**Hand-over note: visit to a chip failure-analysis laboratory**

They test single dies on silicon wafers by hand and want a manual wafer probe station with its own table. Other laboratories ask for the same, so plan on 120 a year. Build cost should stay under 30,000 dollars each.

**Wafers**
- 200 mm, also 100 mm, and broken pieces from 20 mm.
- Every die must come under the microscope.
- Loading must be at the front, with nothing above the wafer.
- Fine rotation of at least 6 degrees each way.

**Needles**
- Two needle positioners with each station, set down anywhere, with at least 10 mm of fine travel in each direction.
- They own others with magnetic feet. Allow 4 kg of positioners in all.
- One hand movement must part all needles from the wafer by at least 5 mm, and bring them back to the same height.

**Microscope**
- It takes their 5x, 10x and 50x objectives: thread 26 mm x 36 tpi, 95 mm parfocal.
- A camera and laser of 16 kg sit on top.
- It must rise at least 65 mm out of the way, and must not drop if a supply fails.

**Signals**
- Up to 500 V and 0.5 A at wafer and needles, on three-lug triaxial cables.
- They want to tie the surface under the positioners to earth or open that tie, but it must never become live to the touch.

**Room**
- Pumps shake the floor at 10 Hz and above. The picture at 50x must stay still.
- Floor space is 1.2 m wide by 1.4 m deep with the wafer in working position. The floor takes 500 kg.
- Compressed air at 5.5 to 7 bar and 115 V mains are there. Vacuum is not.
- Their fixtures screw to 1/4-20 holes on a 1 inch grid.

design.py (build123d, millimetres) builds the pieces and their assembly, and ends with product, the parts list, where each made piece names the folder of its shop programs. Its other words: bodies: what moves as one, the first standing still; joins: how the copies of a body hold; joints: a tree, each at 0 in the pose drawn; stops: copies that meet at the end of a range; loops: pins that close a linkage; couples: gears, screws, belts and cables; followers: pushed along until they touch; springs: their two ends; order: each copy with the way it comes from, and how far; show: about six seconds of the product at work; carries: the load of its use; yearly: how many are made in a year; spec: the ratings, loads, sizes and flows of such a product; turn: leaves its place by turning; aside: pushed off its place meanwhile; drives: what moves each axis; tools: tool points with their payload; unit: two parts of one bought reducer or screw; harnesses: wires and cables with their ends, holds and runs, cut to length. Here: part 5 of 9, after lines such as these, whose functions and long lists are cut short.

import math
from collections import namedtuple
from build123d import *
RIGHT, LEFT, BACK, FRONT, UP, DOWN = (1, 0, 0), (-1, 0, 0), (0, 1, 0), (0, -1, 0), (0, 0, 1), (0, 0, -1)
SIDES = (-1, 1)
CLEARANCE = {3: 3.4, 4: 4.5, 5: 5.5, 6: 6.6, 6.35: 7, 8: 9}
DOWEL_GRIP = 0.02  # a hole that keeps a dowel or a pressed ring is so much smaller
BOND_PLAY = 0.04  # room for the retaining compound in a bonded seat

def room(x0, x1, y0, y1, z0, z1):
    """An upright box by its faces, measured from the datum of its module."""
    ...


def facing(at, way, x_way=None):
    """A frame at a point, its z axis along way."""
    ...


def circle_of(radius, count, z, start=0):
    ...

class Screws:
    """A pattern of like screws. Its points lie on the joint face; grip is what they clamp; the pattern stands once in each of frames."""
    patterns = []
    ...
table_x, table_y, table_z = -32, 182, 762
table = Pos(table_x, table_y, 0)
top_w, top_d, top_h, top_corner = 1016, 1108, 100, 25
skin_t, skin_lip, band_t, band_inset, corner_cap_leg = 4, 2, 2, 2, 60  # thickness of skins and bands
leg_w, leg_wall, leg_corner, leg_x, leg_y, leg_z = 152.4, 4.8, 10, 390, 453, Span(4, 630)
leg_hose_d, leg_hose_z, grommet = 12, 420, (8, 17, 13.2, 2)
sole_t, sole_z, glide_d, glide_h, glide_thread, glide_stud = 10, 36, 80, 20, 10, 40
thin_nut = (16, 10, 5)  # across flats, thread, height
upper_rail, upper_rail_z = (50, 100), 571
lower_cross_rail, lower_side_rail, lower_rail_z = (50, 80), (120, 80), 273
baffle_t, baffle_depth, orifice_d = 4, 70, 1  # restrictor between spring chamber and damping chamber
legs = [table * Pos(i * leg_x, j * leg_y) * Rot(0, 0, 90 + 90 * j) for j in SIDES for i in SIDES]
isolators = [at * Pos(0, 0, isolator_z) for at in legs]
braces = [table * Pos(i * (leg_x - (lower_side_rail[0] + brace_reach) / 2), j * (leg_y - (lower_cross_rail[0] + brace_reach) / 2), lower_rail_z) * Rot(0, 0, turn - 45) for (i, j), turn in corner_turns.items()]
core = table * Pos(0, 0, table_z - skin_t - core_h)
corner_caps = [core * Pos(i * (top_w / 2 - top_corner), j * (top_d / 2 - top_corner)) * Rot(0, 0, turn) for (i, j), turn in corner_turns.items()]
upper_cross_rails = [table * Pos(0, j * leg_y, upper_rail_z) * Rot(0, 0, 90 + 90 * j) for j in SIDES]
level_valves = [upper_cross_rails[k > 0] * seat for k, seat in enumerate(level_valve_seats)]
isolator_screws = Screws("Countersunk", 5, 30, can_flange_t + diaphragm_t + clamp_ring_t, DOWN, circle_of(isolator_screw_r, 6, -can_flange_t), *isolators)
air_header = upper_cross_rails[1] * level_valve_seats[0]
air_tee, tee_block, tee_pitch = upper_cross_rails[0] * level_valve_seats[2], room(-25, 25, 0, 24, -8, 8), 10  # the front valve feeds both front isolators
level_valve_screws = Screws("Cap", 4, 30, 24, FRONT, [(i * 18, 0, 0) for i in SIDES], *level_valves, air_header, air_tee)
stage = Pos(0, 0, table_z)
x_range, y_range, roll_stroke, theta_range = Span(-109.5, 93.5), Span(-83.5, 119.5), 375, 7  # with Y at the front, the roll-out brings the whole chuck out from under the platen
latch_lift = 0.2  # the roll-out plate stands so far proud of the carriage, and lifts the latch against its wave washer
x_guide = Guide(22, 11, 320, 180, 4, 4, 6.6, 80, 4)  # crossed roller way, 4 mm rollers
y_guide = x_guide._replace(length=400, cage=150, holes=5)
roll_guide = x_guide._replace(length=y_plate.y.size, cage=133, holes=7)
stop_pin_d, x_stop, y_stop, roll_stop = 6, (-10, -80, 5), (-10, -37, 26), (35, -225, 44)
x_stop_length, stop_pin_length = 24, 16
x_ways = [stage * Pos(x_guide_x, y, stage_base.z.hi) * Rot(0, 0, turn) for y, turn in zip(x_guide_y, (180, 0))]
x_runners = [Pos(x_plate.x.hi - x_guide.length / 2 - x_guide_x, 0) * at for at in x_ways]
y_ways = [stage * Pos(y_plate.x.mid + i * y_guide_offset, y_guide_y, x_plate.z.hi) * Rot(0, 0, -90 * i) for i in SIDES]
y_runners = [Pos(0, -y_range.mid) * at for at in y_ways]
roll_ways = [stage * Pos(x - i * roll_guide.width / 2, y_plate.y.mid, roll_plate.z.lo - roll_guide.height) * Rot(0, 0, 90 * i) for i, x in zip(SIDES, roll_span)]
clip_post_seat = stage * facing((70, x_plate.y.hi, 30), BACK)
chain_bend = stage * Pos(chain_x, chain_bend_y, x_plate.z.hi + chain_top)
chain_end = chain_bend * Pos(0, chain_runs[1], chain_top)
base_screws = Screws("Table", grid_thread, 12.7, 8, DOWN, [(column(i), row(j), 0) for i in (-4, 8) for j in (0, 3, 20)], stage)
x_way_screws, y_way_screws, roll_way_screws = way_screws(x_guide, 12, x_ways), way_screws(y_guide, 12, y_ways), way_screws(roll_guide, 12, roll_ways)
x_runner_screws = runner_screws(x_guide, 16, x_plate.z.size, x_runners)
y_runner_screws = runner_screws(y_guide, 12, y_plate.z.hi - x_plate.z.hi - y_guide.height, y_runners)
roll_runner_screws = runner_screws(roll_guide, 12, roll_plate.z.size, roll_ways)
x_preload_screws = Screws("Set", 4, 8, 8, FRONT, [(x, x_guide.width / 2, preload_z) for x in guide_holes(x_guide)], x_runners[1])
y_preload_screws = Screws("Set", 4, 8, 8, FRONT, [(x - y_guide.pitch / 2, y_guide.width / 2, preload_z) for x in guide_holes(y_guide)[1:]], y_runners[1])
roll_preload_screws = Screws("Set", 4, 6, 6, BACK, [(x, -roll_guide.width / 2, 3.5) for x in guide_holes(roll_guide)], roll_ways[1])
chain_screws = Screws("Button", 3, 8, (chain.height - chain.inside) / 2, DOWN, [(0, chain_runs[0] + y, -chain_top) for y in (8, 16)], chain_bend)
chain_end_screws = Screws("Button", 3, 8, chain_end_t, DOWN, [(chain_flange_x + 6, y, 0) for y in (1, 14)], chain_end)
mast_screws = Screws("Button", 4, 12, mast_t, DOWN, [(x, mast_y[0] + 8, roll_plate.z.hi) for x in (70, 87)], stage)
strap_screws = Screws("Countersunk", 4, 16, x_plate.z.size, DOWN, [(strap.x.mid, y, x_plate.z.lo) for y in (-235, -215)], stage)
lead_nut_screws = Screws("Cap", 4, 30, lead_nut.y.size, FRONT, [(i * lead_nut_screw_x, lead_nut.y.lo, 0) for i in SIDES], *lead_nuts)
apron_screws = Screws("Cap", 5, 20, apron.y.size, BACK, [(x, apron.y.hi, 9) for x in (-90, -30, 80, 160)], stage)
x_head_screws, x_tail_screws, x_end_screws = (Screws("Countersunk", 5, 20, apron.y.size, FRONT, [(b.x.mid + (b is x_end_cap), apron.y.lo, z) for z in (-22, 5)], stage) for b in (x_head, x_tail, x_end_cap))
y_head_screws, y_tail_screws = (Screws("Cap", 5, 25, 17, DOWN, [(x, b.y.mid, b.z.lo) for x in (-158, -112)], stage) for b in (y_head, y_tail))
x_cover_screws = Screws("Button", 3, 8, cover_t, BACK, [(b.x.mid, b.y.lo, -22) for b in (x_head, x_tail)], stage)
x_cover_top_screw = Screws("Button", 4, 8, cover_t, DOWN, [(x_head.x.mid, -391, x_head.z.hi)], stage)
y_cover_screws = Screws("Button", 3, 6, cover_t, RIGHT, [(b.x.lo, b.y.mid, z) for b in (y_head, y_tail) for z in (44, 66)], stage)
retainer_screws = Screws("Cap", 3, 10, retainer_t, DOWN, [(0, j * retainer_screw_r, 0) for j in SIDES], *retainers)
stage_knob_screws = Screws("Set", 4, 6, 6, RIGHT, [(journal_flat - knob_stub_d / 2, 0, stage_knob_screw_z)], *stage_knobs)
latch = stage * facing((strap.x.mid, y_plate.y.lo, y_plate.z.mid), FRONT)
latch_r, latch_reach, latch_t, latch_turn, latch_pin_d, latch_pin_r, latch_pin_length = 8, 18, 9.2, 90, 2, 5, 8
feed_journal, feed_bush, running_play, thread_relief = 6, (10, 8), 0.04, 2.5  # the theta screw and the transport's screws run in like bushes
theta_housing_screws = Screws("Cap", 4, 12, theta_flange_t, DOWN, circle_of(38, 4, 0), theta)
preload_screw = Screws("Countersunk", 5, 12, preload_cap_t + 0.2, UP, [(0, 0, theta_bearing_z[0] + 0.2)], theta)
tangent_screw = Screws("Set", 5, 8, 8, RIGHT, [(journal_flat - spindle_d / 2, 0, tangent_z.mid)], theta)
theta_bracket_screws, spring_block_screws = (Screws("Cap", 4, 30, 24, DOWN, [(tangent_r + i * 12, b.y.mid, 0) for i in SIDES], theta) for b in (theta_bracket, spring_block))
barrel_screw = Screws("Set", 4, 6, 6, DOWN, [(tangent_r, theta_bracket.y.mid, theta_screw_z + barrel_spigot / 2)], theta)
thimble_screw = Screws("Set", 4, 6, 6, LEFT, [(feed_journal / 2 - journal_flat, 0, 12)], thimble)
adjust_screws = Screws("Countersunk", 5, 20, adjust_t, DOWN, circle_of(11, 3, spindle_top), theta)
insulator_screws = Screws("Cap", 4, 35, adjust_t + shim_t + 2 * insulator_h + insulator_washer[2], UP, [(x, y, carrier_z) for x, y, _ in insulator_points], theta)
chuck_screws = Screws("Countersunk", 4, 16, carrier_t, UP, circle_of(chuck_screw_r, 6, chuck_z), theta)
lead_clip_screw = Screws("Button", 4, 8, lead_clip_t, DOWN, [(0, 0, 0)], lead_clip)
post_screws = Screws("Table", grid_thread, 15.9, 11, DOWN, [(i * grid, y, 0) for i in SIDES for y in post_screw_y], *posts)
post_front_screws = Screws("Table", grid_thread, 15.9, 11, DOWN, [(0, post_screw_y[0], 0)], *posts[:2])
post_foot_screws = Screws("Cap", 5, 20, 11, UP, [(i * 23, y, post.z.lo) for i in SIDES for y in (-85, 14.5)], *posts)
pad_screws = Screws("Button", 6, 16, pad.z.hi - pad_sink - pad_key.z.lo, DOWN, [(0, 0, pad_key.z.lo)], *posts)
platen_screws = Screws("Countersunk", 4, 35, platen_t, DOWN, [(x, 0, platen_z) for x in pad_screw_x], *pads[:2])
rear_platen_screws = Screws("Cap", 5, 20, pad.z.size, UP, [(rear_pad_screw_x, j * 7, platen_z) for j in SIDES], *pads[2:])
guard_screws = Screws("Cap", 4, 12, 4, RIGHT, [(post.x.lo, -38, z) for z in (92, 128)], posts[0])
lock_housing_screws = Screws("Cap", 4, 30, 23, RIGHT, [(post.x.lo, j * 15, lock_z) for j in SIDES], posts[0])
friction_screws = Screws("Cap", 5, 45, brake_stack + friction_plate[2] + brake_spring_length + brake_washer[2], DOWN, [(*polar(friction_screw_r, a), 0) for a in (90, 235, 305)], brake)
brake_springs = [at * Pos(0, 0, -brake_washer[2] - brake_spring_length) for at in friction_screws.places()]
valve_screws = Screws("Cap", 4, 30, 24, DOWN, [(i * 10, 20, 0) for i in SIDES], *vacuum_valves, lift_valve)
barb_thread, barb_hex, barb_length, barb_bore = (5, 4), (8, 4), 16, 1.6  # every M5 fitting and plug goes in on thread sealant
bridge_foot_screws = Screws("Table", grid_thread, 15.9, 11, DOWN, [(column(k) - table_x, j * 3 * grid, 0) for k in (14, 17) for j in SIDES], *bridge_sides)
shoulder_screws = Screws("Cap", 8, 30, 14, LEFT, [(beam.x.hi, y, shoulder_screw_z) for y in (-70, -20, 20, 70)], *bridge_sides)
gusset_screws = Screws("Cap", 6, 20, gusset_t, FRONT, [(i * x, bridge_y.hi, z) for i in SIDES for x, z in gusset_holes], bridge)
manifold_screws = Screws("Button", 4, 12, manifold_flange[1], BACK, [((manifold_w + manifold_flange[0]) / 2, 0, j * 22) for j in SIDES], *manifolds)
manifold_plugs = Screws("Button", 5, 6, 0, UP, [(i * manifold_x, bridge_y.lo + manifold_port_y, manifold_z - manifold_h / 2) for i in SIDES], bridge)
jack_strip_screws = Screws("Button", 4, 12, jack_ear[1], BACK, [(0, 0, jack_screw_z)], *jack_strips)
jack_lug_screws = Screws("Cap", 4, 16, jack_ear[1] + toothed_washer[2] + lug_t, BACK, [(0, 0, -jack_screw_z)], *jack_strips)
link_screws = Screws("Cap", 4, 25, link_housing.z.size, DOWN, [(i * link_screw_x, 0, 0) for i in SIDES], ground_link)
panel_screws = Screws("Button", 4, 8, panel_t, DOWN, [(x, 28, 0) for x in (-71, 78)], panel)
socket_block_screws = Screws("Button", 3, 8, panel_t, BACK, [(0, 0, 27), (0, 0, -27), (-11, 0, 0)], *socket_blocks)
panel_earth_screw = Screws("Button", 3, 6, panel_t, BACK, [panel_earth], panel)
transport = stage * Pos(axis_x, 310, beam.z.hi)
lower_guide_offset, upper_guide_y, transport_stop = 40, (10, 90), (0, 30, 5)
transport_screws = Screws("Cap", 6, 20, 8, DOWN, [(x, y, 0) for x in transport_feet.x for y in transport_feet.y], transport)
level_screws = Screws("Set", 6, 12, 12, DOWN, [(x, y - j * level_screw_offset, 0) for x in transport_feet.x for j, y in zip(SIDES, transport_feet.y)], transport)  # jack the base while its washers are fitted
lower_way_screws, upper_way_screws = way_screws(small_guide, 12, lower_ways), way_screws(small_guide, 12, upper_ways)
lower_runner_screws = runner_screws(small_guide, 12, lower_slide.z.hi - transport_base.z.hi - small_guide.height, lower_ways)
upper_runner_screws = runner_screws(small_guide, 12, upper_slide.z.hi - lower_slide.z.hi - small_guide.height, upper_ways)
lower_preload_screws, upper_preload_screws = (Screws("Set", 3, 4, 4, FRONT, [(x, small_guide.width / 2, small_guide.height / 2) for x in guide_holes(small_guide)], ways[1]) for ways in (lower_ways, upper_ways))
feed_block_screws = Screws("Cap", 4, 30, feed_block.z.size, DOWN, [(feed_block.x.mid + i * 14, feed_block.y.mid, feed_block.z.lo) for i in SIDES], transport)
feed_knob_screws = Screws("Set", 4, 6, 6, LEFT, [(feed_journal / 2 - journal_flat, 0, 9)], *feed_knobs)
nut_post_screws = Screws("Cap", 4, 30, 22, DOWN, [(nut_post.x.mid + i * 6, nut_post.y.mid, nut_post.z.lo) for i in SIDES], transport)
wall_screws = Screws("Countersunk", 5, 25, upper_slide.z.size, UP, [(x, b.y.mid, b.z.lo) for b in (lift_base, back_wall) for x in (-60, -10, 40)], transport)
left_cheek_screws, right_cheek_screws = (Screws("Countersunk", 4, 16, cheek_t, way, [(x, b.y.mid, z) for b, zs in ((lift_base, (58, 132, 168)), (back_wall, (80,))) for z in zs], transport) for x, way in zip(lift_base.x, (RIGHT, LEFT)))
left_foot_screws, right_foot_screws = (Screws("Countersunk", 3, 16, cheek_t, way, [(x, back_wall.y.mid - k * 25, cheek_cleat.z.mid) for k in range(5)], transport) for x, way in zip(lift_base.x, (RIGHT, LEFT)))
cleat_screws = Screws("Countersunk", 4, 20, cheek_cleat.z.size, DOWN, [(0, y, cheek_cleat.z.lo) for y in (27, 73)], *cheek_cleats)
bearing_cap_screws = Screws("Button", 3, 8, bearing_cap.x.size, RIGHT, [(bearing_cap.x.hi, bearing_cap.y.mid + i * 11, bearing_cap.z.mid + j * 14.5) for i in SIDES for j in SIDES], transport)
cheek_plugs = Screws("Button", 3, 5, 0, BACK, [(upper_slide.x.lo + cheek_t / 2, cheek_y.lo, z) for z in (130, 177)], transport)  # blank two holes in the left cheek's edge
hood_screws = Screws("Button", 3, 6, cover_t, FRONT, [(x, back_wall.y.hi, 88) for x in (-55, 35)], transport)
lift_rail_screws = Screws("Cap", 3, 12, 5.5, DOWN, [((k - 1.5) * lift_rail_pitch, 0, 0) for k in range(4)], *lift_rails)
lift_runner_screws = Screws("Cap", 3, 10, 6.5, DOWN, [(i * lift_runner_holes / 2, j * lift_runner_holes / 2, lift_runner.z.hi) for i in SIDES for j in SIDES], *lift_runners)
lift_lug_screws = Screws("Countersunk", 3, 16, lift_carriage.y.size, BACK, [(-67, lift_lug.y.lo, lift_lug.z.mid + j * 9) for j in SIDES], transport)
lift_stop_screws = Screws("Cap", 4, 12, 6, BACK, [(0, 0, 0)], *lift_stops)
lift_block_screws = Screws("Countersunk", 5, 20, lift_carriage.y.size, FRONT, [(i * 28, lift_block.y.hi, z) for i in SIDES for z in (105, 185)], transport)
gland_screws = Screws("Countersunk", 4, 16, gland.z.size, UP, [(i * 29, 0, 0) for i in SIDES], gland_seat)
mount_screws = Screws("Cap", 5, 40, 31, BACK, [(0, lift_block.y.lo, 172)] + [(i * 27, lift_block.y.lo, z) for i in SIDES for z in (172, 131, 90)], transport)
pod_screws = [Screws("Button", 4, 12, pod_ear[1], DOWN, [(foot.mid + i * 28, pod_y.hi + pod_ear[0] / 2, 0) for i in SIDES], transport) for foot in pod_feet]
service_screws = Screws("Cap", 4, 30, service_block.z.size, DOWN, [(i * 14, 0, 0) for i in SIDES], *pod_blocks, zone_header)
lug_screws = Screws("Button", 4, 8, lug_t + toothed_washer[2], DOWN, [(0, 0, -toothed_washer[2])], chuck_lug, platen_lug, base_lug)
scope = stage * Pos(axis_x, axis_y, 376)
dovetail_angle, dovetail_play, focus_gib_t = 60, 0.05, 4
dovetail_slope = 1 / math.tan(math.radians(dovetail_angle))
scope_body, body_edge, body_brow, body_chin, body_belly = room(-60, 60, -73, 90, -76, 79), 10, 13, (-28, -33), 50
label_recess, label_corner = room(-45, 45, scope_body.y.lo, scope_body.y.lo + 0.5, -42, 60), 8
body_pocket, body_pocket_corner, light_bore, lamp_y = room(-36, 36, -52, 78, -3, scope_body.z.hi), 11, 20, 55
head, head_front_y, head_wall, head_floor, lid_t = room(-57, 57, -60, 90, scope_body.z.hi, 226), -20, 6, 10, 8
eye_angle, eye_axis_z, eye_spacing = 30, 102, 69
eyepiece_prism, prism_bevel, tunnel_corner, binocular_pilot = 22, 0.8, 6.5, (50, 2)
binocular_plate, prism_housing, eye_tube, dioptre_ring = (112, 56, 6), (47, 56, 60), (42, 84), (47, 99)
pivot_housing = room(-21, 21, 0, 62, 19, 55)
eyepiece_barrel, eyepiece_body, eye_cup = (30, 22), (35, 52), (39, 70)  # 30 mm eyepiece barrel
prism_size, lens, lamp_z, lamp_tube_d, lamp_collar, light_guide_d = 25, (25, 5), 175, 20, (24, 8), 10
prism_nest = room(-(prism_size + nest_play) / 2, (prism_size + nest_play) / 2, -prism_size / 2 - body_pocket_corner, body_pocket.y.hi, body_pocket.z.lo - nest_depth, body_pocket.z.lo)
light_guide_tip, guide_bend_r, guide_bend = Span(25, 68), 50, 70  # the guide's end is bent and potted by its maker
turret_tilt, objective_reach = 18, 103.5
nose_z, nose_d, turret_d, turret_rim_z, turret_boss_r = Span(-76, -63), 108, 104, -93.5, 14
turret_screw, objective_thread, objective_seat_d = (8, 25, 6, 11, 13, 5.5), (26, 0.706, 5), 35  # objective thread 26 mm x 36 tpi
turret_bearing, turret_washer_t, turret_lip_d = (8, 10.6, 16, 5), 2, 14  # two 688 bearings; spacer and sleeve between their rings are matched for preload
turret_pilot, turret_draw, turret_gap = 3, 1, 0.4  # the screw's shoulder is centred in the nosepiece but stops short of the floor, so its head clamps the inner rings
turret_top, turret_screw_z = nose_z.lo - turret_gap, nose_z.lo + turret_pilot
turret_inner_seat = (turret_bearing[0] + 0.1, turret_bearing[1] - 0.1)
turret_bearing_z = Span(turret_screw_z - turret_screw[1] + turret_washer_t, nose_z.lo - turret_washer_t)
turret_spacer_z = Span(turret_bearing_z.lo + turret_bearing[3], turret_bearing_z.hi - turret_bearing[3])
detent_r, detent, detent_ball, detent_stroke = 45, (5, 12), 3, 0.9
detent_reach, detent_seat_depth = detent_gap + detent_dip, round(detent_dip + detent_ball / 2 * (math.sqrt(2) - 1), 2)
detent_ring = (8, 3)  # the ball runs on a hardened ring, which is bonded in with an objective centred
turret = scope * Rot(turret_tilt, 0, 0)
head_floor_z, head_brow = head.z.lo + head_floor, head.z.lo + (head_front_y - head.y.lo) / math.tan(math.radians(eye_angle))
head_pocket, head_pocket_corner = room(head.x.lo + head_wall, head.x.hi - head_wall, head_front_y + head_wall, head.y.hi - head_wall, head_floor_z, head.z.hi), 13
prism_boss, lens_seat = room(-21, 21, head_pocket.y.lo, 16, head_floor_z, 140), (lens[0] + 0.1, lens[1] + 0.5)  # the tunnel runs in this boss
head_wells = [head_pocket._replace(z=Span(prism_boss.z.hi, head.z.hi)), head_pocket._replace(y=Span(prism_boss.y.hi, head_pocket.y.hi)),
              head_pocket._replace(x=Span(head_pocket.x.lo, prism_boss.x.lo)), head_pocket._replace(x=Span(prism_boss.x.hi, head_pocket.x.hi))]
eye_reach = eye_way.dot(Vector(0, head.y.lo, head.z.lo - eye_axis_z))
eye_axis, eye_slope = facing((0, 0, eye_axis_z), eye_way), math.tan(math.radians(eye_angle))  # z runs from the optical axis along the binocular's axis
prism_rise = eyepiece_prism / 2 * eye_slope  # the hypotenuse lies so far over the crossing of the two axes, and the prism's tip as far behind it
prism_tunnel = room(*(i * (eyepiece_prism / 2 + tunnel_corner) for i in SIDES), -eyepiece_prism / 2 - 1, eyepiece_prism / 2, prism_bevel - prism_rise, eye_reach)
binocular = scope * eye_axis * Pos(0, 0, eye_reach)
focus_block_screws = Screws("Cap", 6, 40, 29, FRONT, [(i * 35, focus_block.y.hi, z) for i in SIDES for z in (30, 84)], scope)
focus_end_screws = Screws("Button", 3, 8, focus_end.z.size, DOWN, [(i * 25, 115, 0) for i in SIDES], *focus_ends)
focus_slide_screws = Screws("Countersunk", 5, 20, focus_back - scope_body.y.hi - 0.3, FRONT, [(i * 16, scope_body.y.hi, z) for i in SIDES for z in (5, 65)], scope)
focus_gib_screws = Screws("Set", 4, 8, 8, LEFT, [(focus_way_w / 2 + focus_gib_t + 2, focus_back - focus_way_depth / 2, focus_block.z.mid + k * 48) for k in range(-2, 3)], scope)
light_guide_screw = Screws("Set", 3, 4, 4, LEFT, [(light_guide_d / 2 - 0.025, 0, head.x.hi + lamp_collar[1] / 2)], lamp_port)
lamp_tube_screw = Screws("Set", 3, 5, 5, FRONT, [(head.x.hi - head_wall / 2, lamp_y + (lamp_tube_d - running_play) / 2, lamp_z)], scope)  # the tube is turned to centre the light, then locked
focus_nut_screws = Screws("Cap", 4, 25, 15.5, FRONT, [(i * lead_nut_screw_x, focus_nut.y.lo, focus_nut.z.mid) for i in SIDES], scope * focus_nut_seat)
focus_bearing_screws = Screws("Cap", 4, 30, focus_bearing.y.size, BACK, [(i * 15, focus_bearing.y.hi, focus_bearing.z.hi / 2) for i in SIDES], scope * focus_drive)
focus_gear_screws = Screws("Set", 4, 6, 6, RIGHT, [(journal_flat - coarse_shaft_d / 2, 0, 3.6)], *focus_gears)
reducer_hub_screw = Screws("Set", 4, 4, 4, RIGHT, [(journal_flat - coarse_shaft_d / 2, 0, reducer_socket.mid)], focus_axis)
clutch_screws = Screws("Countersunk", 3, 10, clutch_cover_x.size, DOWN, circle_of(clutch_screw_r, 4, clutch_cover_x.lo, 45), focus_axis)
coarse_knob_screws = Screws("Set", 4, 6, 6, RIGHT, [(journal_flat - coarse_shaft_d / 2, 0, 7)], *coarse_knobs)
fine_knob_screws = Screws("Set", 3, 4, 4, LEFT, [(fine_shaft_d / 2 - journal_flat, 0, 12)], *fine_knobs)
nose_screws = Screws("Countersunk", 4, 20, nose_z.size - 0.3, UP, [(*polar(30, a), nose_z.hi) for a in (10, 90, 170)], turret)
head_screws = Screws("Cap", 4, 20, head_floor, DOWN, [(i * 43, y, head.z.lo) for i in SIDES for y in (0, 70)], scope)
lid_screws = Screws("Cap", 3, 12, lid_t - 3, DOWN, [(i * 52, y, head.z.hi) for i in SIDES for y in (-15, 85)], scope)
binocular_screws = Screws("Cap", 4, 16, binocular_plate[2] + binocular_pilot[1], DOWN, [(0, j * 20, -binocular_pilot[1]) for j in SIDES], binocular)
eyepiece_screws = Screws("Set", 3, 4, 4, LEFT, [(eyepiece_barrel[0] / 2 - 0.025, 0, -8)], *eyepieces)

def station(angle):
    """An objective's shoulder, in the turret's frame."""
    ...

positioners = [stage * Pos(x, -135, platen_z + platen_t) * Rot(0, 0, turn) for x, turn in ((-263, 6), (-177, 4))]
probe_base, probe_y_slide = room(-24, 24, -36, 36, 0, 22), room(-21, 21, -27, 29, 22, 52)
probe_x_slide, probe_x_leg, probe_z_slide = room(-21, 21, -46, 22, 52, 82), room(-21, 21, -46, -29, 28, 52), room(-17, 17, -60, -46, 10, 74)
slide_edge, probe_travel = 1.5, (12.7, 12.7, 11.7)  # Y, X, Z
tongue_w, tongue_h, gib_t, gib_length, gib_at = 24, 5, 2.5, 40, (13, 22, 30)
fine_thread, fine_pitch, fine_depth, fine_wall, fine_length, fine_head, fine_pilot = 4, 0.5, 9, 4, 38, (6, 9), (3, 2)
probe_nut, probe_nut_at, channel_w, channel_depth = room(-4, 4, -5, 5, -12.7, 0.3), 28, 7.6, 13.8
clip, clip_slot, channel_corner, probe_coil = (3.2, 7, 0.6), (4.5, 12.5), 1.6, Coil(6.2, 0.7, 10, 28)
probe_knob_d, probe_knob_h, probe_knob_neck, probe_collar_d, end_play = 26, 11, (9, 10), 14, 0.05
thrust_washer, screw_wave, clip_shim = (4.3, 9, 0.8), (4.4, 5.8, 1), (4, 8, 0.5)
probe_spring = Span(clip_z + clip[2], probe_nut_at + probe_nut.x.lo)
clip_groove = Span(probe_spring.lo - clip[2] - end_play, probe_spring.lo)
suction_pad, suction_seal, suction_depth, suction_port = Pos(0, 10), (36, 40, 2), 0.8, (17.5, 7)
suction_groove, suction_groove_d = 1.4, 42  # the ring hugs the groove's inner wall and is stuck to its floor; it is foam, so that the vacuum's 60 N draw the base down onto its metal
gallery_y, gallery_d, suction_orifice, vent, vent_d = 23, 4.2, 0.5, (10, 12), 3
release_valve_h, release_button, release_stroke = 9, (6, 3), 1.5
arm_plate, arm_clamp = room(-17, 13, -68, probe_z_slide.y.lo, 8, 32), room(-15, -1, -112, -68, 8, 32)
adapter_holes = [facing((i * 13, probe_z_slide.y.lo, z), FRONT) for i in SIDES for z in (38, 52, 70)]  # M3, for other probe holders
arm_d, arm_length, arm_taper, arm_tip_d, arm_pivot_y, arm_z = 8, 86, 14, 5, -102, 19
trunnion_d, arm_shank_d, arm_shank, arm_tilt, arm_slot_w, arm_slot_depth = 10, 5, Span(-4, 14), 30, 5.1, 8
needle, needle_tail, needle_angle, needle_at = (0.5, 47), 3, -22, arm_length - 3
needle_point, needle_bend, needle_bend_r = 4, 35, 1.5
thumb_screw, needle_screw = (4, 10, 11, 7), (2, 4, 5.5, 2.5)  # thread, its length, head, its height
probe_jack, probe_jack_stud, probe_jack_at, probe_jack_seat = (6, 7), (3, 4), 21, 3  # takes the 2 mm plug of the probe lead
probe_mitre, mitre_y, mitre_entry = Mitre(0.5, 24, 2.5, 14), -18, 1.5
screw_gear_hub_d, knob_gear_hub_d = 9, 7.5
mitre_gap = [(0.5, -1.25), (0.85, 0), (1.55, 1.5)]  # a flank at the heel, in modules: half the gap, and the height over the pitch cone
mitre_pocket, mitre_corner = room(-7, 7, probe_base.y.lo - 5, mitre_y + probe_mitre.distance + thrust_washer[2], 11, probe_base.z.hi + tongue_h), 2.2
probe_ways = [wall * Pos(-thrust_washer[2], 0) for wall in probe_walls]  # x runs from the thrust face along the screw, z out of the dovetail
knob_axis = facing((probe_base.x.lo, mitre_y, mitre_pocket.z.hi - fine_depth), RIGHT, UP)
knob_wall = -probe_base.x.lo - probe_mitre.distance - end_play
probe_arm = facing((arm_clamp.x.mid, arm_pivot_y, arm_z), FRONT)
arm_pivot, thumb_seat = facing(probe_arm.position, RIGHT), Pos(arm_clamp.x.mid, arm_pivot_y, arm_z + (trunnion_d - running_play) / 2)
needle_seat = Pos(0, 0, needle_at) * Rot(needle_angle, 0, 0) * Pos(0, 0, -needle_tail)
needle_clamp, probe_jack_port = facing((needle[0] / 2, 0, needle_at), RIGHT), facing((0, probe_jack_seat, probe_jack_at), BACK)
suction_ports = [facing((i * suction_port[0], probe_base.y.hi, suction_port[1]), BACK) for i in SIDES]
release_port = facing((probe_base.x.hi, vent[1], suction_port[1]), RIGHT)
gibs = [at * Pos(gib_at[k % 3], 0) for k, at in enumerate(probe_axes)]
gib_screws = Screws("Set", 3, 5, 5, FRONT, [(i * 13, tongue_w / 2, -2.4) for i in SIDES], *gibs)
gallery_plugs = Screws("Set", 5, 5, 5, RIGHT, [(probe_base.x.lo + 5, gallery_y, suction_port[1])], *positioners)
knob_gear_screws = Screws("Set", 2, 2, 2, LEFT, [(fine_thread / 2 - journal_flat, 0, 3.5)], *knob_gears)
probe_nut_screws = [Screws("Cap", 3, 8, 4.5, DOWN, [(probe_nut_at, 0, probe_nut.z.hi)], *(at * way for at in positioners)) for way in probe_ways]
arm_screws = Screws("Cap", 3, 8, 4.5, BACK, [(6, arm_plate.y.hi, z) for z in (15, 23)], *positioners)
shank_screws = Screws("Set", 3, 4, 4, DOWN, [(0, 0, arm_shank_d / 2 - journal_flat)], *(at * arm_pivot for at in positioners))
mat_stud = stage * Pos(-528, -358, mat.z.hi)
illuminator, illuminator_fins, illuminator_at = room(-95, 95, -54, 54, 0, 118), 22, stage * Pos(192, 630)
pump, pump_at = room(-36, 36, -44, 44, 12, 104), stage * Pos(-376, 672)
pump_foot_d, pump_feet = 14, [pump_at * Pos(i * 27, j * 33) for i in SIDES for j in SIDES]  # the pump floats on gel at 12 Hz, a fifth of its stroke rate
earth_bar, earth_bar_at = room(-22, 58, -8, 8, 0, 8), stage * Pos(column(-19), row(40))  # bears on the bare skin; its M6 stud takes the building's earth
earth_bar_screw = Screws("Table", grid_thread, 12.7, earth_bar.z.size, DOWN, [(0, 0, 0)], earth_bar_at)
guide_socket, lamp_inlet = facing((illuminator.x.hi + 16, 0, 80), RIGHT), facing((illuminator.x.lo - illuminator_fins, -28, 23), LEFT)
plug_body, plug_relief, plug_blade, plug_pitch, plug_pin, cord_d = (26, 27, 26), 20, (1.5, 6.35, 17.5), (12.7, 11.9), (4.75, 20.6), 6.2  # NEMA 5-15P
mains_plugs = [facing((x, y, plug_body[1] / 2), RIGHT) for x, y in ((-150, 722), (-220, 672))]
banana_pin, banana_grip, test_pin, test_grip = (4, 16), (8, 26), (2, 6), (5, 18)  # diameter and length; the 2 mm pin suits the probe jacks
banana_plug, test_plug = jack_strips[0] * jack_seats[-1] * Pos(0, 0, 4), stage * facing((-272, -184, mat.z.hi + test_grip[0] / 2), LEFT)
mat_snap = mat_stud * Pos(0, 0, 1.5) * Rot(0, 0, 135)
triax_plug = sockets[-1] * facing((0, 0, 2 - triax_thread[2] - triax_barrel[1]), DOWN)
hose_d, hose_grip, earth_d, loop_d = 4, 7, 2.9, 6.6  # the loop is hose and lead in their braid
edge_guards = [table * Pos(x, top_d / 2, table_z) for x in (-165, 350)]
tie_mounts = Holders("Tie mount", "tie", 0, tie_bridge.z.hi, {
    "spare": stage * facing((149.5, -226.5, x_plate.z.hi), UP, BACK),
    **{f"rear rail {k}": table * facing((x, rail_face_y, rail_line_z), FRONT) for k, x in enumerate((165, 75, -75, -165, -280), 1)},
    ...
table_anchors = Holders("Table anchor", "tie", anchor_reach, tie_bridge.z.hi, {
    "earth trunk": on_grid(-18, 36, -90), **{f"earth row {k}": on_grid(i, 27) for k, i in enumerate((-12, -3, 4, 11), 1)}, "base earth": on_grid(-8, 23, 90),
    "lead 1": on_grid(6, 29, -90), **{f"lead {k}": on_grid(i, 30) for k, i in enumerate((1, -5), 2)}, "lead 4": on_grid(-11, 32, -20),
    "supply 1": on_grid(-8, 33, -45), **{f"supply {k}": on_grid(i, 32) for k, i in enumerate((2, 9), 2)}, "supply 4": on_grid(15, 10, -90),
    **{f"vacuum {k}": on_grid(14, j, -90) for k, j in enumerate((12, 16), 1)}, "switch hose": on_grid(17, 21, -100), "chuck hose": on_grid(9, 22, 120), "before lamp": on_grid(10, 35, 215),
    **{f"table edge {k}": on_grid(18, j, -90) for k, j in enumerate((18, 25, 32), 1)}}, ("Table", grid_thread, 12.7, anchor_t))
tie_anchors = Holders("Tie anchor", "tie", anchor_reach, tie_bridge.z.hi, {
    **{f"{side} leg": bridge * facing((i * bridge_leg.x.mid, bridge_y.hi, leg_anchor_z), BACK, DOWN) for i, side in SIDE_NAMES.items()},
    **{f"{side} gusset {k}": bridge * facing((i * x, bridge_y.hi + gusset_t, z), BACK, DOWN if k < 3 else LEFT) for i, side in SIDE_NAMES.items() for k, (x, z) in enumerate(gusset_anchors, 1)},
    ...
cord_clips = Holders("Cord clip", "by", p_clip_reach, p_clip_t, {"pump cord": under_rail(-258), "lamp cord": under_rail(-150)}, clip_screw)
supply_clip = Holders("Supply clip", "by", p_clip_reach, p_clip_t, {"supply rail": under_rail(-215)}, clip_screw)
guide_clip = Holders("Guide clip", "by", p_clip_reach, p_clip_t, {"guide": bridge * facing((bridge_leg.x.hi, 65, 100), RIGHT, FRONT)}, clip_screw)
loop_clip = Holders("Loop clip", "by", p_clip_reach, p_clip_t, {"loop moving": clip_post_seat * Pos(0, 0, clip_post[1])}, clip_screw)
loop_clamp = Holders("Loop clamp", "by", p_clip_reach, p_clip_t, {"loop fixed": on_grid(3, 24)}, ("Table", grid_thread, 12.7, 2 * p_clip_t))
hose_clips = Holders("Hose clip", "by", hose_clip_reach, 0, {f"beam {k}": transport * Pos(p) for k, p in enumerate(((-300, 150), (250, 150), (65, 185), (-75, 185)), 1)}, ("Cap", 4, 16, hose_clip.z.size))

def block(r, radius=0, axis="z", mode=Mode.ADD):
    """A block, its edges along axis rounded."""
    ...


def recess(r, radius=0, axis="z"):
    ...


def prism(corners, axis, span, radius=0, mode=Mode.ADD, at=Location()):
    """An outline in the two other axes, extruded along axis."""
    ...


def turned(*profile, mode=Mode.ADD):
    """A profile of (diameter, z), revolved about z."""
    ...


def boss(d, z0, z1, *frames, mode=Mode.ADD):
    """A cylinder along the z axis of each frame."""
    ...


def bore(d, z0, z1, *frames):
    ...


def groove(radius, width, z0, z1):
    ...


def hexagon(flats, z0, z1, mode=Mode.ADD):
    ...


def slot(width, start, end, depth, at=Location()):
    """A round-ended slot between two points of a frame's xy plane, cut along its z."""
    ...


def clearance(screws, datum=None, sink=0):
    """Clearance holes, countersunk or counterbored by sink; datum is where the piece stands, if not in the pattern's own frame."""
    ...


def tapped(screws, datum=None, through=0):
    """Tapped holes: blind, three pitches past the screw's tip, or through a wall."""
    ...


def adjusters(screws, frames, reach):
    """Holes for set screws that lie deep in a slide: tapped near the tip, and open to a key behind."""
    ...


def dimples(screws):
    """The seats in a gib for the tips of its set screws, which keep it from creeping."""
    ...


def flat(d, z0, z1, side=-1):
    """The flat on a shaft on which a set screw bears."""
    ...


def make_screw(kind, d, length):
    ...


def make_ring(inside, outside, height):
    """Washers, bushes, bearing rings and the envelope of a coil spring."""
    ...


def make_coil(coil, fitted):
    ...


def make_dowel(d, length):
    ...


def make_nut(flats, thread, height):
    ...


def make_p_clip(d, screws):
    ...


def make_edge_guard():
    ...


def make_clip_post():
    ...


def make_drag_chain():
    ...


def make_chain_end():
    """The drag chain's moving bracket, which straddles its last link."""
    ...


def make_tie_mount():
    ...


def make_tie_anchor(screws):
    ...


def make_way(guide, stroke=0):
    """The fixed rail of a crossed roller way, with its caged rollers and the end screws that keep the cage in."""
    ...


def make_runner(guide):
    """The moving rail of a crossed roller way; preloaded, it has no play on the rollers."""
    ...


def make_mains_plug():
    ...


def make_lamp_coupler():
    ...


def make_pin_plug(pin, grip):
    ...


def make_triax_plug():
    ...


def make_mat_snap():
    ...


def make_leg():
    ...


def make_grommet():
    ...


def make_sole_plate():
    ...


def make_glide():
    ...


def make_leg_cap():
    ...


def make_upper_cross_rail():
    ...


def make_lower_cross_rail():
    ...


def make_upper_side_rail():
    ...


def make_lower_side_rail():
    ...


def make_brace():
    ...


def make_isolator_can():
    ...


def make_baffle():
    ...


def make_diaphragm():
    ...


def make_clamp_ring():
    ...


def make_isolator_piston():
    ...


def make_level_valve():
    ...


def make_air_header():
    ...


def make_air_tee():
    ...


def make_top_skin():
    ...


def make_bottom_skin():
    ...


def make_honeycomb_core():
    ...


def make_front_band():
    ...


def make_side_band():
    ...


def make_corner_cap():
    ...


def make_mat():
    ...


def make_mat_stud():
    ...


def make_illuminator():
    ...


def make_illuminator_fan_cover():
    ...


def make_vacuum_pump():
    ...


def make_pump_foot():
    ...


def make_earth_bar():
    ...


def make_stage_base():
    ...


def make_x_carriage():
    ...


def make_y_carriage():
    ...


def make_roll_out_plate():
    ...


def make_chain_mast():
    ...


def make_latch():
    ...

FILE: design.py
def make_microscope_body():
    r, (chin_y, chin_z), tilt = scope_body, body_chin, math.radians(turret_tilt)
    underside = [(y, (nose_z.hi + y * math.sin(tilt)) / math.cos(tilt)) for y in (chin_y, r.y.hi)]
    with BuildPart() as body:
        block(r)
        fillet(body.edges().filter_by(Axis.Y).group_by(Axis.Z)[0], body_belly)
        fillet(body.faces().sort_by(Axis.Y)[0].edges().sort_by(Axis.Z)[:-1], body_edge)
        prism([*underside, (r.y.hi, r.z.hi), (r.y.lo + body_brow, r.z.hi), (r.y.lo - 1, r.z.hi - body_brow - 1), (r.y.lo - 1, chin_z)], "x", (r.x.lo - 1, r.x.hi + 1), mode=Mode.INTERSECT)
        recess(label_recess, label_corner, "y")
        recess(body_pocket, body_pocket_corner)
        recess(prism_nest, body_pocket_corner)
        bore(light_bore, *r.z)
        bore(CLEARANCE[turret_screw[2]], nose_z.hi, turret_screw_z + turret_screw[3] + 2, scope.inverse() * turret)  # room for the turret screw's tip
        for screws in (nose_screws, head_screws):
            tapped(screws, scope)
        tapped(focus_slide_screws, through=r.y.hi - body_pocket.y.hi)
    return body.part


def make_microscope_head():
    r, (seat_d, seat_depth), (u, v, w) = head, lens_seat, prism_tunnel
    with BuildPart() as housing:
        prism([(r.y.lo, r.z.lo), (r.y.hi, r.z.lo), (r.y.hi, r.z.hi), (head_front_y, r.z.hi), (head_front_y, head_brow)], "x", r.x)
        for well in head_wells:
            recess(well, head_pocket_corner)
        prism([(u.lo, v.lo), (u.hi, v.lo), (u.hi, v.hi), (u.lo, v.hi)], "z", w, tunnel_corner, Mode.SUBTRACT, eye_axis)
        bore(binocular_pilot[0], eye_reach - binocular_pilot[1], eye_reach, eye_axis)
        bore(light_bore, r.z.lo, eye_axis_z + prism_rise, Pos(0, 0), Pos(0, lamp_y))
        bore(seat_d, 0, seat_depth, Pos(0, 0, r.z.lo), Pos(0, lamp_y, head_floor_z - seat_depth))
        bore(lamp_tube_d, 0, r.x.hi, facing((0, lamp_y, lamp_z), RIGHT))
        clearance(head_screws)
        tapped(lid_screws)
        tapped(binocular_screws, scope)
        adjusters(lamp_tube_screw, lamp_tube_screw.seats, r.y.hi - lamp_y)
    return housing.part


def make_head_lid():
    with BuildPart() as lid:
        block(room(*head.x, head_front_y, head.y.hi, head.z.hi, head.z.hi + lid_t), 2)
        clearance(lid_screws, sink=lid_t)
    return lid.part


def make_lamp_tube():
    with BuildPart() as tube:
        boss(lamp_tube_d - running_play, prism_size / 2, head.x.hi)
        boss(lamp_collar[0], head.x.hi, head.x.hi + lamp_collar[1])
        bore(light_guide_d, 0, head.x.hi + lamp_collar[1])
        tapped(light_guide_screw, through=lamp_collar[0])
    return tube.part


def make_light_guide_tip():
    with BuildPart() as ferrule:
        boss(light_guide_d - 0.05, *light_guide_tip)
        revolve(ferrule.faces().sort_by(Axis.Z)[-1], Axis((0, -guide_bend_r, light_guide_tip.hi), RIGHT), guide_bend)
    return ferrule.part


def make_lens():
    with BuildPart() as glass:
        boss(lens[0], 0, lens[1])
    return glass.part


def make_glass_cube():
    with BuildPart() as glass:
        Box(prism_size, prism_size, prism_size)
    return glass.part


def make_mirror_prism():
    half = prism_size / 2
    with BuildPart() as glass:
        prism([(-half, -half), (half, -half), (half, half)], "x", (-half, half))
    return glass.part


def make_eyepiece_prism():
    half, length = eyepiece_prism / 2, eyepiece_prism / eye_slope
    with BuildPart() as glass:
        prism([(half, prism_bevel), (half, length), (-half, length), (half - prism_bevel * eye_slope, prism_bevel)], "x", (-half, half))
    return glass.part


def make_binocular_tube():
    eyes = [Pos(i * eye_spacing / 2, 0) for i in SIDES]
    with BuildPart() as tube:
        with BuildSketch():
            RectangleRounded(*binocular_plate[:2], 12)
        extrude(amount=binocular_plate[2])
        with BuildSketch(Plane.XY.offset(binocular_plate[2])):
            with GridLocations(binocular_plate[0] - prism_housing[0], 1, 2, 1):
                RectangleRounded(*prism_housing[:2], 16)
        extrude(amount=prism_housing[2] - binocular_plate[2])
        fillet(tube.edges().group_by(Axis.Z)[-1], 4)
        block(pivot_housing, 20)
        boss(binocular_pilot[0] - 0.05, -binocular_pilot[1], 0)
        bore(eyepiece_prism, -binocular_pilot[1], 0)  # its entrance window
        boss(eye_tube[0], prism_housing[2] - 10, eye_tube[1], *eyes)
        boss(dioptre_ring[0], eye_tube[1], dioptre_ring[1], *eyes)
        bore(eyepiece_barrel[0], dioptre_ring[1] - eyepiece_barrel[1] - 3, dioptre_ring[1], *eyes)
        clearance(binocular_screws, sink=pivot_housing.z.hi)
        tapped(eyepiece_screws, binocular, 10)
    return tube.part


def make_eyepiece():
    (barrel, depth), (body, neck), (cup, end) = eyepiece_barrel, eyepiece_body, eye_cup
    with BuildPart() as eyepiece:
        turned((0, -depth), (barrel - 0.05, -depth), (barrel - 0.05, 0), (body, 0), (body, neck), (cup, neck + 2), (cup, end - 1), (cup - 2, end), (cup - 6, end), (24, end - 6), (0, end - 5))
    return eyepiece.part


def make_nosepiece():
    with BuildPart() as nose:
        boss(nose_d, *nose_z)
        chamfer(nose.edges().filter_by(GeomType.CIRCLE), 1.5)
        bore(turret_screw[2], *nose_z)
        bore(turret_screw[0], nose_z.lo, turret_screw_z + turret_draw)
        bore(detent[0], *nose_z, Pos(0, detent_r))
        bore(light_bore, 0, objective_reach, station(0))
        clearance(nose_screws, sink=1)
    return nose.part


def make_turret():
    top, (thread, _, depth) = turret_top, objective_thread
    tip = turret_rim_z - (turret_d / 2 - turret_boss_r) * math.tan(math.radians(turret_tilt))
    stations = [station(90 * k) for k in range(4)]
    with BuildPart() as disc:
        turned((0, top), (turret_d, top), (turret_d, turret_rim_z), (2 * turret_boss_r, tip), (0, tip))
        bore(turret_lip_d, tip, top)
        bore(turret_bearing[2] - DOWEL_GRIP / 2, tip, turret_bearing_z.hi)
        bore(objective_seat_d, -5, 0, *stations)
        bore(thread, 0, depth + 2, *stations)
        bore(light_bore, 0, 35, *stations)
        groove(detent_r, detent_ring[0] + 2 * BOND_PLAY, top - detent_ring[1], top)
    return disc.part


def make_detent_ring():
    (width, thickness), top = detent_ring, turret_top
    with BuildPart() as ring:
        boss(2 * detent_r + width, top - thickness, top)
        bore(2 * detent_r - width, top - thickness, top)
        with Locations(*circle_of(detent_r, 4, top)):
            Cone(0, detent_seat_depth, detent_seat_depth, align=(Align.CENTER, Align.CENTER, Align.MAX), mode=Mode.SUBTRACT)
    return ring.part


def make_turret_spacer():
    return make_ring(turret_lip_d - 1, turret_bearing[2] - 0.1, turret_spacer_z.size)


def make_turret_sleeve():
    return make_ring(*turret_inner_seat, turret_spacer_z.size)


def make_turret_washer():
    return make_ring(*turret_inner_seat, turret_washer_t)


def make_detent_sleeve():
    with BuildPart() as sleeve:
        boss(detent[0], 0, detent[1])
        bore(detent_ball + 0.05, 0, detent_ball)
        hexagon(2.5, detent[1] - 2, detent[1], Mode.SUBTRACT)
    return sleeve.part


def make_objective(d, length):
    thread, _, depth = objective_thread
    with BuildPart() as objective:
        turned((0, depth), (thread, depth), (thread, 0), (d, 0), (d, 3 - length), (d - 5, -length), (d - 12, -length), (d - 13, 1 - length), (0, 1 - length))
        for z in (-0.45 * length, -0.72 * length):
            groove(d / 2, 1, z - 1.5, z)
    return objective.part


def make_turret_plug():
    with BuildPart() as plug:
        boss(objective_thread[0], 0, objective_thread[2])
        boss(30, -3, 0)
    return plug.part


# ---- Positioners
def probe_flank(side, out=0.0, z=(-tongue_h, 0)):
    """The two corners of a flank of a positioner's dovetail."""
    return [(side * (tongue_w / 2 + out + v * dovetail_slope), v) for v in z]


def probe_way(at, start, end):
    """A dovetail tongue with the channel for clip, spring and nut; the ends of the nut's pocket stop it."""
    reach = probe_nut.x.hi + probe_travel[probe_ways.index(at)] / 2
    prism(probe_flank(1) + probe_flank(-1)[::-1], "x", (start, end), at=at * Pos(thrust_washer[2], 0))
    for u0, u1, w in ((fine_wall, fine_wall + clip_slot[0], clip_slot[1] / 2), (fine_wall, probe_nut_at, channel_w / 2), (probe_nut_at - reach, probe_nut_at + reach, probe_nut.y.hi + channel_corner)):
        prism([(u0, -w), (u1, -w), (u1, w), (u0, w)], "z", (-channel_depth, 0), channel_corner, Mode.SUBTRACT, at)
    bore(fine_thread + 0.05, 0, fine_wall, at * facing((0, 0, -fine_depth), RIGHT))


def probe_groove(axis):
    z, frames = (-tongue_h, probe_nut.z.hi), [positioners[0].inverse() * gibs[axis] * seat for seat in gib_screws.seats]
    prism(probe_flank(1, dovetail_play + gib_t, z) + probe_flank(-1, dovetail_play, z)[::-1], "x", (-40, 100), mode=Mode.SUBTRACT, at=probe_ways[axis])
    adjusters(gib_screws, frames, 20)
    clearance(probe_nut_screws[axis], positioners[0], 40)


def make_positioner_base():
    with BuildPart() as base:
        block(probe_base, 3)
        probe_way(probe_ways[0], *(y - mitre_pocket.y.hi for y in probe_base.y))
        recess(mitre_pocket, mitre_corner)
        recess(room(probe_base.x.lo + knob_wall, 0, mitre_y + mitre_pocket.x.lo - mitre_entry, mitre_y + mitre_pocket.x.hi, *mitre_pocket.z), mitre_corner)
        bore(fine_thread + 0.05, 0, knob_wall, knob_axis)
        with BuildSketch(Plane(suction_pad)):
            Circle(suction_groove_d / 2)
            Circle(suction_seal[0] / 2, mode=Mode.SUBTRACT)
        extrude(amount=suction_groove, mode=Mode.SUBTRACT)
        bore(suction_seal[0] - 4, 0, suction_depth, suction_pad)
        bore(barb_thread[0], -7, 0, *suction_ports, release_port)
        bore(vent_d, gallery_y - probe_base.y.hi, 0, *suction_ports)
        bore(gallery_plugs.d, -gallery_plugs.length - 5, 0, *gallery_plugs.seats)
        bore(gallery_d, probe_base.x.lo - suction_port[0] - 3, 0, *gallery_plugs.seats)
        for d, depth in ((vent_d, suction_port[1] / 2), (suction_orifice, suction_port[1])):
            bore(d, 0, depth, Pos(0, gallery_y))
        bore(vent_d, vent[0] - 4 - probe_base.x.hi, 0, release_port)
        bore(vent_d - 0.5, 0, suction_port[1], Pos(vent))
    return base.part


def make_release_valve():
    with BuildPart() as valve:
        boss(barb_thread[0], -barb_thread[1], 0)
        hexagon(barb_hex[0], 0, release_valve_h)
        bore(vent_d + 0.05, 2, release_valve_h)
        bore(barb_bore, -barb_thread[1], 1)
    return valve.part


def make_release_button():
    with BuildPart() as button:
        boss(vent_d, 2 + release_stroke, release_valve_h + release_stroke)
        boss(release_button[0], 0, release_button[1], Pos(0, 0, release_valve_h + release_stroke))
    return button.part


def probe_gib_section():
    z = (0.2 - tongue_h, 0.2)
    return probe_flank(1, dovetail_play + gib_t, z) + probe_flank(1, dovetail_play, z)[::-1]


def make_positioner_gib():
    with BuildPart() as gib:
        prism(probe_gib_section(), "x", (-gib_length / 2, gib_length / 2))
        dimples(gib_screws)
    return gib.part


def make_positioner_y_slide():
    with BuildPart() as slide:
        block(probe_y_slide, slide_edge)
        probe_way(probe_ways[1], 0, probe_y_slide.x.size)
        probe_groove(0)
    return slide.part


def make_positioner_x_slide():
    with BuildPart() as slide:
        block(probe_x_slide)
        chamfer(slide.edges().filter_by(Axis.X).group_by(Axis.Y)[-1].sort_by(Axis.Z)[-1], 16)
        block(probe_x_leg)
        probe_way(probe_ways[2], 0, probe_x_slide.z.hi - probe_x_leg.z.lo)
        probe_groove(1)
    return slide.part


def make_positioner_z_slide():
    with BuildPart() as slide:
        block(probe_z_slide, slide_edge)
        probe_groove(2)
        tapped(arm_screws, through=probe_z_slide.y.size)
        bore(arm_screws.d, -6, 0, *adapter_holes)
    return slide.part


def make_positioner_screw():
    with BuildPart() as screw:
        boss(fine_thread, 0, fine_length - fine_pilot[1])
        boss(fine_pilot[0], 0, fine_length)
        boss(fine_head[0] + 0.03, -fine_head[1], 0)  # knurled, pressed into the knob
        groove(fine_thread / 2, fine_thread - clip[0], *clip_groove)
    return screw.part


def make_knob_shaft():
    end = knob_wall + fine_head[1]
    with BuildPart() as shaft:
        boss(fine_thread, 0, end)
        boss(fine_head[0] + 0.03, -fine_head[1], 0)  # knurled, pressed into the knob
        flat(fine_thread, knob_wall + 1, end, 1)
    return shaft.part


def make_mitre_gear(mitre, bore_d, hub_d):
    heel = mitre.module * mitre.teeth / math.sqrt(2)
    toe = 1 - mitre.face / heel
    cone = Plane(origin=(0, 0, mitre.distance), x_dir=FRONT, z_dir=(1, 0, -1))  # z runs from the apex down the pitch cone, y into the metal
    rim = [cone.from_local_coords(Vector(0, depth * mitre.module, heel) * share) for depth, share in ((2, 1), (-1, 1), (-1, toe), (2, toe))]
    flank = [(half * mitre.module, -height * mitre.module) for half, height in mitre_gap]
    with BuildPart() as gap:
        for share in (toe - 0.05, 1.05):
            with BuildSketch(cone.offset(share * heel)):
                Polygon(*[(share * x, share * y) for x, y in flank + [(-x, y) for x, y in reversed(flank)]], align=None)
        loft(ruled=True)
    with BuildPart() as gear:
        turned((bore_d, 0), (hub_d, 0), (hub_d, rim[0].Z), *[(2 * p.X, p.Z) for p in rim], (bore_d, rim[-1].Z))
        with PolarLocations(0, mitre.teeth):
            add(gap.part, mode=Mode.SUBTRACT)
    return gear.part

def make_knob_gear():
    with BuildPart() as gear:
        add(make_mitre_gear(probe_mitre, fine_thread + 0.02, knob_gear_hub_d))
        tapped(knob_gear_screws, through=1)
    return gear.part


def make_positioner_knob():
    neck, reach = probe_knob_neck
    end = -reach - probe_knob_h
    with BuildPart() as knob:
        turned((0, 0), (neck, 0), (neck, -reach), (probe_knob_d - 2, -reach), (probe_knob_d, -reach - 1), (probe_knob_d, end + 1), (probe_knob_d - 2, end), (0, end))
        bore(fine_head[0], -fine_head[1] - 1, 0)
    return knob.part


def make_thrust_collar():
    return make_ring(probe_knob_neck[0] + 0.1, probe_collar_d, probe_knob_neck[1])


def make_positioner_nut():
    with BuildPart() as nut:
        block(probe_nut)
        bore(fine_thread, *probe_nut.x, facing((0, 0, -fine_depth), RIGHT))
        bore(probe_nut_screws[0].d, -fine_depth, probe_nut.z.hi)
    return nut.part


def make_positioner_spring():
    return make_coil(probe_coil, probe_spring.size)


def make_arm_clamp():
    tilt, nose = math.radians(arm_tilt), arm_pivot_y - arm_clamp.y.lo
    ends = ((arm_shank_d - arm_slot_w) / 2, arm_slot_w / 2 - nose * math.tan(tilt) - arm_shank_d / 2 / math.cos(tilt))
    with BuildPart() as clamp:
        block(arm_plate)
        block(arm_clamp)
        bore(trunnion_d, -arm_clamp.x.size / 2, arm_clamp.x.size / 2, arm_pivot)
        slot(arm_slot_w, *((0, v) for v in ends), -arm_slot_depth, probe_arm * Pos(0, 0, nose))
        bore(thumb_screw[0], -trunnion_d / 2, thumb_screw[1], thumb_seat)
        clearance(arm_screws, sink=arm_plate.y.size)
    return clamp.part


def make_arm_trunnion():
    half = arm_clamp.x.size / 2
    with BuildPart() as trunnion:
        boss(trunnion_d - running_play, -half, half)
        bore(arm_shank_d, -trunnion_d, trunnion_d, facing((0, 0, 0), RIGHT))
        bore(shank_screws.d, 0, half)
    return trunnion.part


def make_thumb_screw(thread, length, head_d, head_h):
    with BuildPart() as screw:
        turned((0, 0), (thread, 0), (thread, length), (head_d, length), (head_d, length + head_h - 1), (head_d - 2, length + head_h), (0, length + head_h))
    return screw.part


def make_probe_arm():
    with BuildPart() as arm:
        turned((0, arm_shank.hi), (arm_d, arm_shank.hi), (arm_d, arm_length - arm_taper), (arm_tip_d, arm_length), (0, arm_length))
        boss(arm_shank_d - running_play, *arm_shank)
        flat(arm_shank_d, arm_shank.lo, -arm_shank.lo, 1)
        recess(room(-arm_d, arm_d, probe_jack_seat, arm_d, probe_jack_at - 4.5, probe_jack_at + 4.5))
        bore(probe_jack_stud[0], -arm_d, 0, probe_jack_port)
        bore(needle_screw[0], -arm_d, arm_d, needle_clamp)
        bore(needle[0] + 0.05, 0, needle[1], needle_seat)
    return arm.part


def make_probe_jack():
    (flats, height), (thread, stud) = probe_jack, probe_jack_stud
    with BuildPart() as jack:
        boss(thread, -stud, 0)
        hexagon(flats, 0, height / 2)
        boss(flats - 1, 0, height)
        bore(2, 1, height)
    return jack.part


def make_needle():
    (d, shank), lead_in = needle, needle_bend_r * math.tan(math.radians(needle_bend / 2))
    with BuildPart() as wire:
        boss(d, 0, shank - lead_in)
        revolve(wire.faces().sort_by(Axis.Z)[-1], Axis((0, -needle_bend_r, shank - lead_in), RIGHT), needle_bend)
        with Locations(Pos(0, 0, shank) * Rot(needle_bend, 0, 0) * Pos(0, 0, lead_in)):
            Cone(d / 2, 0.02, needle_point - lead_in, align=(Align.CENTER, Align.CENTER, Align.MIN))
    return wire.part


def copies(piece, frames):
    return [at * piece for at in frames]


def screws_named(name):
    patterns = [s for s in Screws.patterns if s.name == name]
    return copies(make_screw(patterns[0].kind, patterns[0].d, patterns[0].length), [at for s in patterns for at in s.places()])


if __name__ == "__main__":
    assembly = Compound(children=[
        *copies(make_leg(), legs),  # Leg
        *copies(make_grommet(), [at * facing((0, leg_w / 2, leg_hose_z), FRONT) for at in legs]),  # Grommet
        *copies(make_sole_plate(), [at * Pos(0, 0, sole_z) for at in legs]),  # Sole plate
        *copies(make_glide(), legs),  # Glide
        *copies(make_nut(*thin_nut), [at * Pos(0, 0, sole_z - thin_nut[2]) for at in legs]),  # Glide nut
        *copies(make_leg_cap(), isolators),  # Leg cap
        *copies(make_upper_cross_rail(), upper_cross_rails),  # Upper cross rail
        *copies(make_lower_cross_rail(), [table * Pos(0, j * leg_y, lower_rail_z) for j in SIDES]),  # Lower cross rail
        *copies(make_upper_side_rail(), [table * Pos(i * leg_x, 0, upper_rail_z) * Rot(0, 0, 90) for i in SIDES]),  # Upper side rail
        *copies(make_lower_side_rail(), [table * Pos(i * leg_x, 0, lower_rail_z) * Rot(0, 0, 90) for i in SIDES]),  # Lower side rail
        *copies(make_brace(), braces),  # Brace
        *copies(make_isolator_can(), isolators),  # Isolator can
        *copies(make_baffle(), [at * Pos(0, 0, -baffle_depth) for at in isolators]),  # Baffle
        *copies(make_diaphragm(), isolators),  # Diaphragm
        *copies(make_clamp_ring(), isolators),  # Clamp ring
        *copies(make_isolator_piston(), isolators),  # Isolator piston
        *copies(make_level_valve(), level_valves),  # Level valve
        air_header * make_air_header(),  # Air header-1
        air_tee * make_air_tee(),  # Air tee-1
        core * make_bottom_skin(),  # Bottom skin-1
        core * make_honeycomb_core(),  # Honeycomb core-1
        *copies(make_front_band(), [core * Rot(0, 0, turn) * Pos(0, top_d / 2 - band_inset) for turn in (0, 180)]),  # Front band
        *copies(make_side_band(), [core * Rot(0, 0, turn) * Pos(0, top_w / 2 - band_inset) for turn in (90, 270)]),  # Side band
        *copies(make_corner_cap(), corner_caps),  # Corner cap
        table * Pos(0, 0, table_z) * make_top_skin(),  # Top skin-1
        stage * make_mat(),  # Mat-1
        mat_stud * make_mat_stud(),  # Mat stud-1
        illuminator_at * make_illuminator(),  # Illuminator-1
        illuminator_at * make_illuminator_fan_cover(),  # Illuminator fan cover-1
        pump_at * make_vacuum_pump(),  # Vacuum pump-1
        *copies(make_pump_foot(), pump_feet),  # Pump foot
        earth_bar_at * make_earth_bar(),  # Earth bar-1
        *copies(make_mains_plug(), mains_plugs),  # Mains plug
        illuminator_at * lamp_inlet * make_lamp_coupler(),  # Lamp coupler-1
        banana_plug * make_pin_plug(banana_pin, banana_grip),  # Banana plug-1
        test_plug * make_pin_plug(test_pin, test_grip),  # Test plug-1
        triax_plug * make_triax_plug(),  # Triax plug-1
        mat_snap * make_mat_snap(),  # Mat snap-1
        *copies(make_tie_mount(), tie_mounts.frames),  # Tie mount
        *copies(make_tie_anchor(table_anchors.screws), table_anchors.frames),  # Table anchor
        *copies(make_tie_anchor(tie_anchors.screws), tie_anchors.frames),  # Tie anchor
        *copies(make_p_clip(cord_d, cord_clips.screws), cord_clips.frames),  # Cord clip
        *copies(make_p_clip(hose_d, supply_clip.screws), supply_clip.frames),  # Supply clip
        *copies(make_p_clip(light_guide_d, guide_clip.screws), guide_clip.frames),  # Guide clip
        *copies(make_p_clip(loop_d, loop_clip.screws), loop_clip.frames),  # Loop clip
        *copies(make_p_clip(loop_d, loop_clamp.screws), loop_clamp.frames),  # Loop clamp
        clip_post_seat * make_clip_post(),  # Clip post-1
        *copies(make_edge_guard(), edge_guards),  # Edge guard

        stage * make_stage_base(),  # Stage base-1
        *copies(make_way(x_guide), x_ways),  # X way
        *copies(make_runner(x_guide), x_runners),  # X runner
        stage * make_x_carriage(),  # X carriage-1
        *copies(make_way(y_guide), y_ways),  # Y way
        *copies(make_runner(y_guide), y_runners),  # Y runner
        *copies(make_way(roll_guide, roll_stroke), roll_ways),  # Roll out way
        *copies(make_runner(roll_guide), roll_ways),  # Roll out runner
        chain_bend * make_drag_chain(),  # Drag chain-1
        chain_end * make_chain_end(),  # Chain end-1
        stage * make_chain_mast(),  # Chain mast-1
        stage * make_y_carriage(),  # Y carriage-1
        stage * make_roll_out_plate(),  # Roll out plate-1
        stage * Pos(x_stop) * make_dowel(stop_pin_d, x_stop_length),  # X stop pin-1
        *copies(make_dowel(stop_pin_d, stop_pin_length), [stage * Pos(y_stop), stage * Pos(roll_stop), transport * Pos(transport_stop)]),  # Stop pin
        latch * Pos(0, 0, latch_lift) * make_latch(),  # Latch-1
        latch * Pos(latch_pin_r, 0, -5) * make_dowel(latch_pin_d, latch_pin_length),  # Latch pin-1
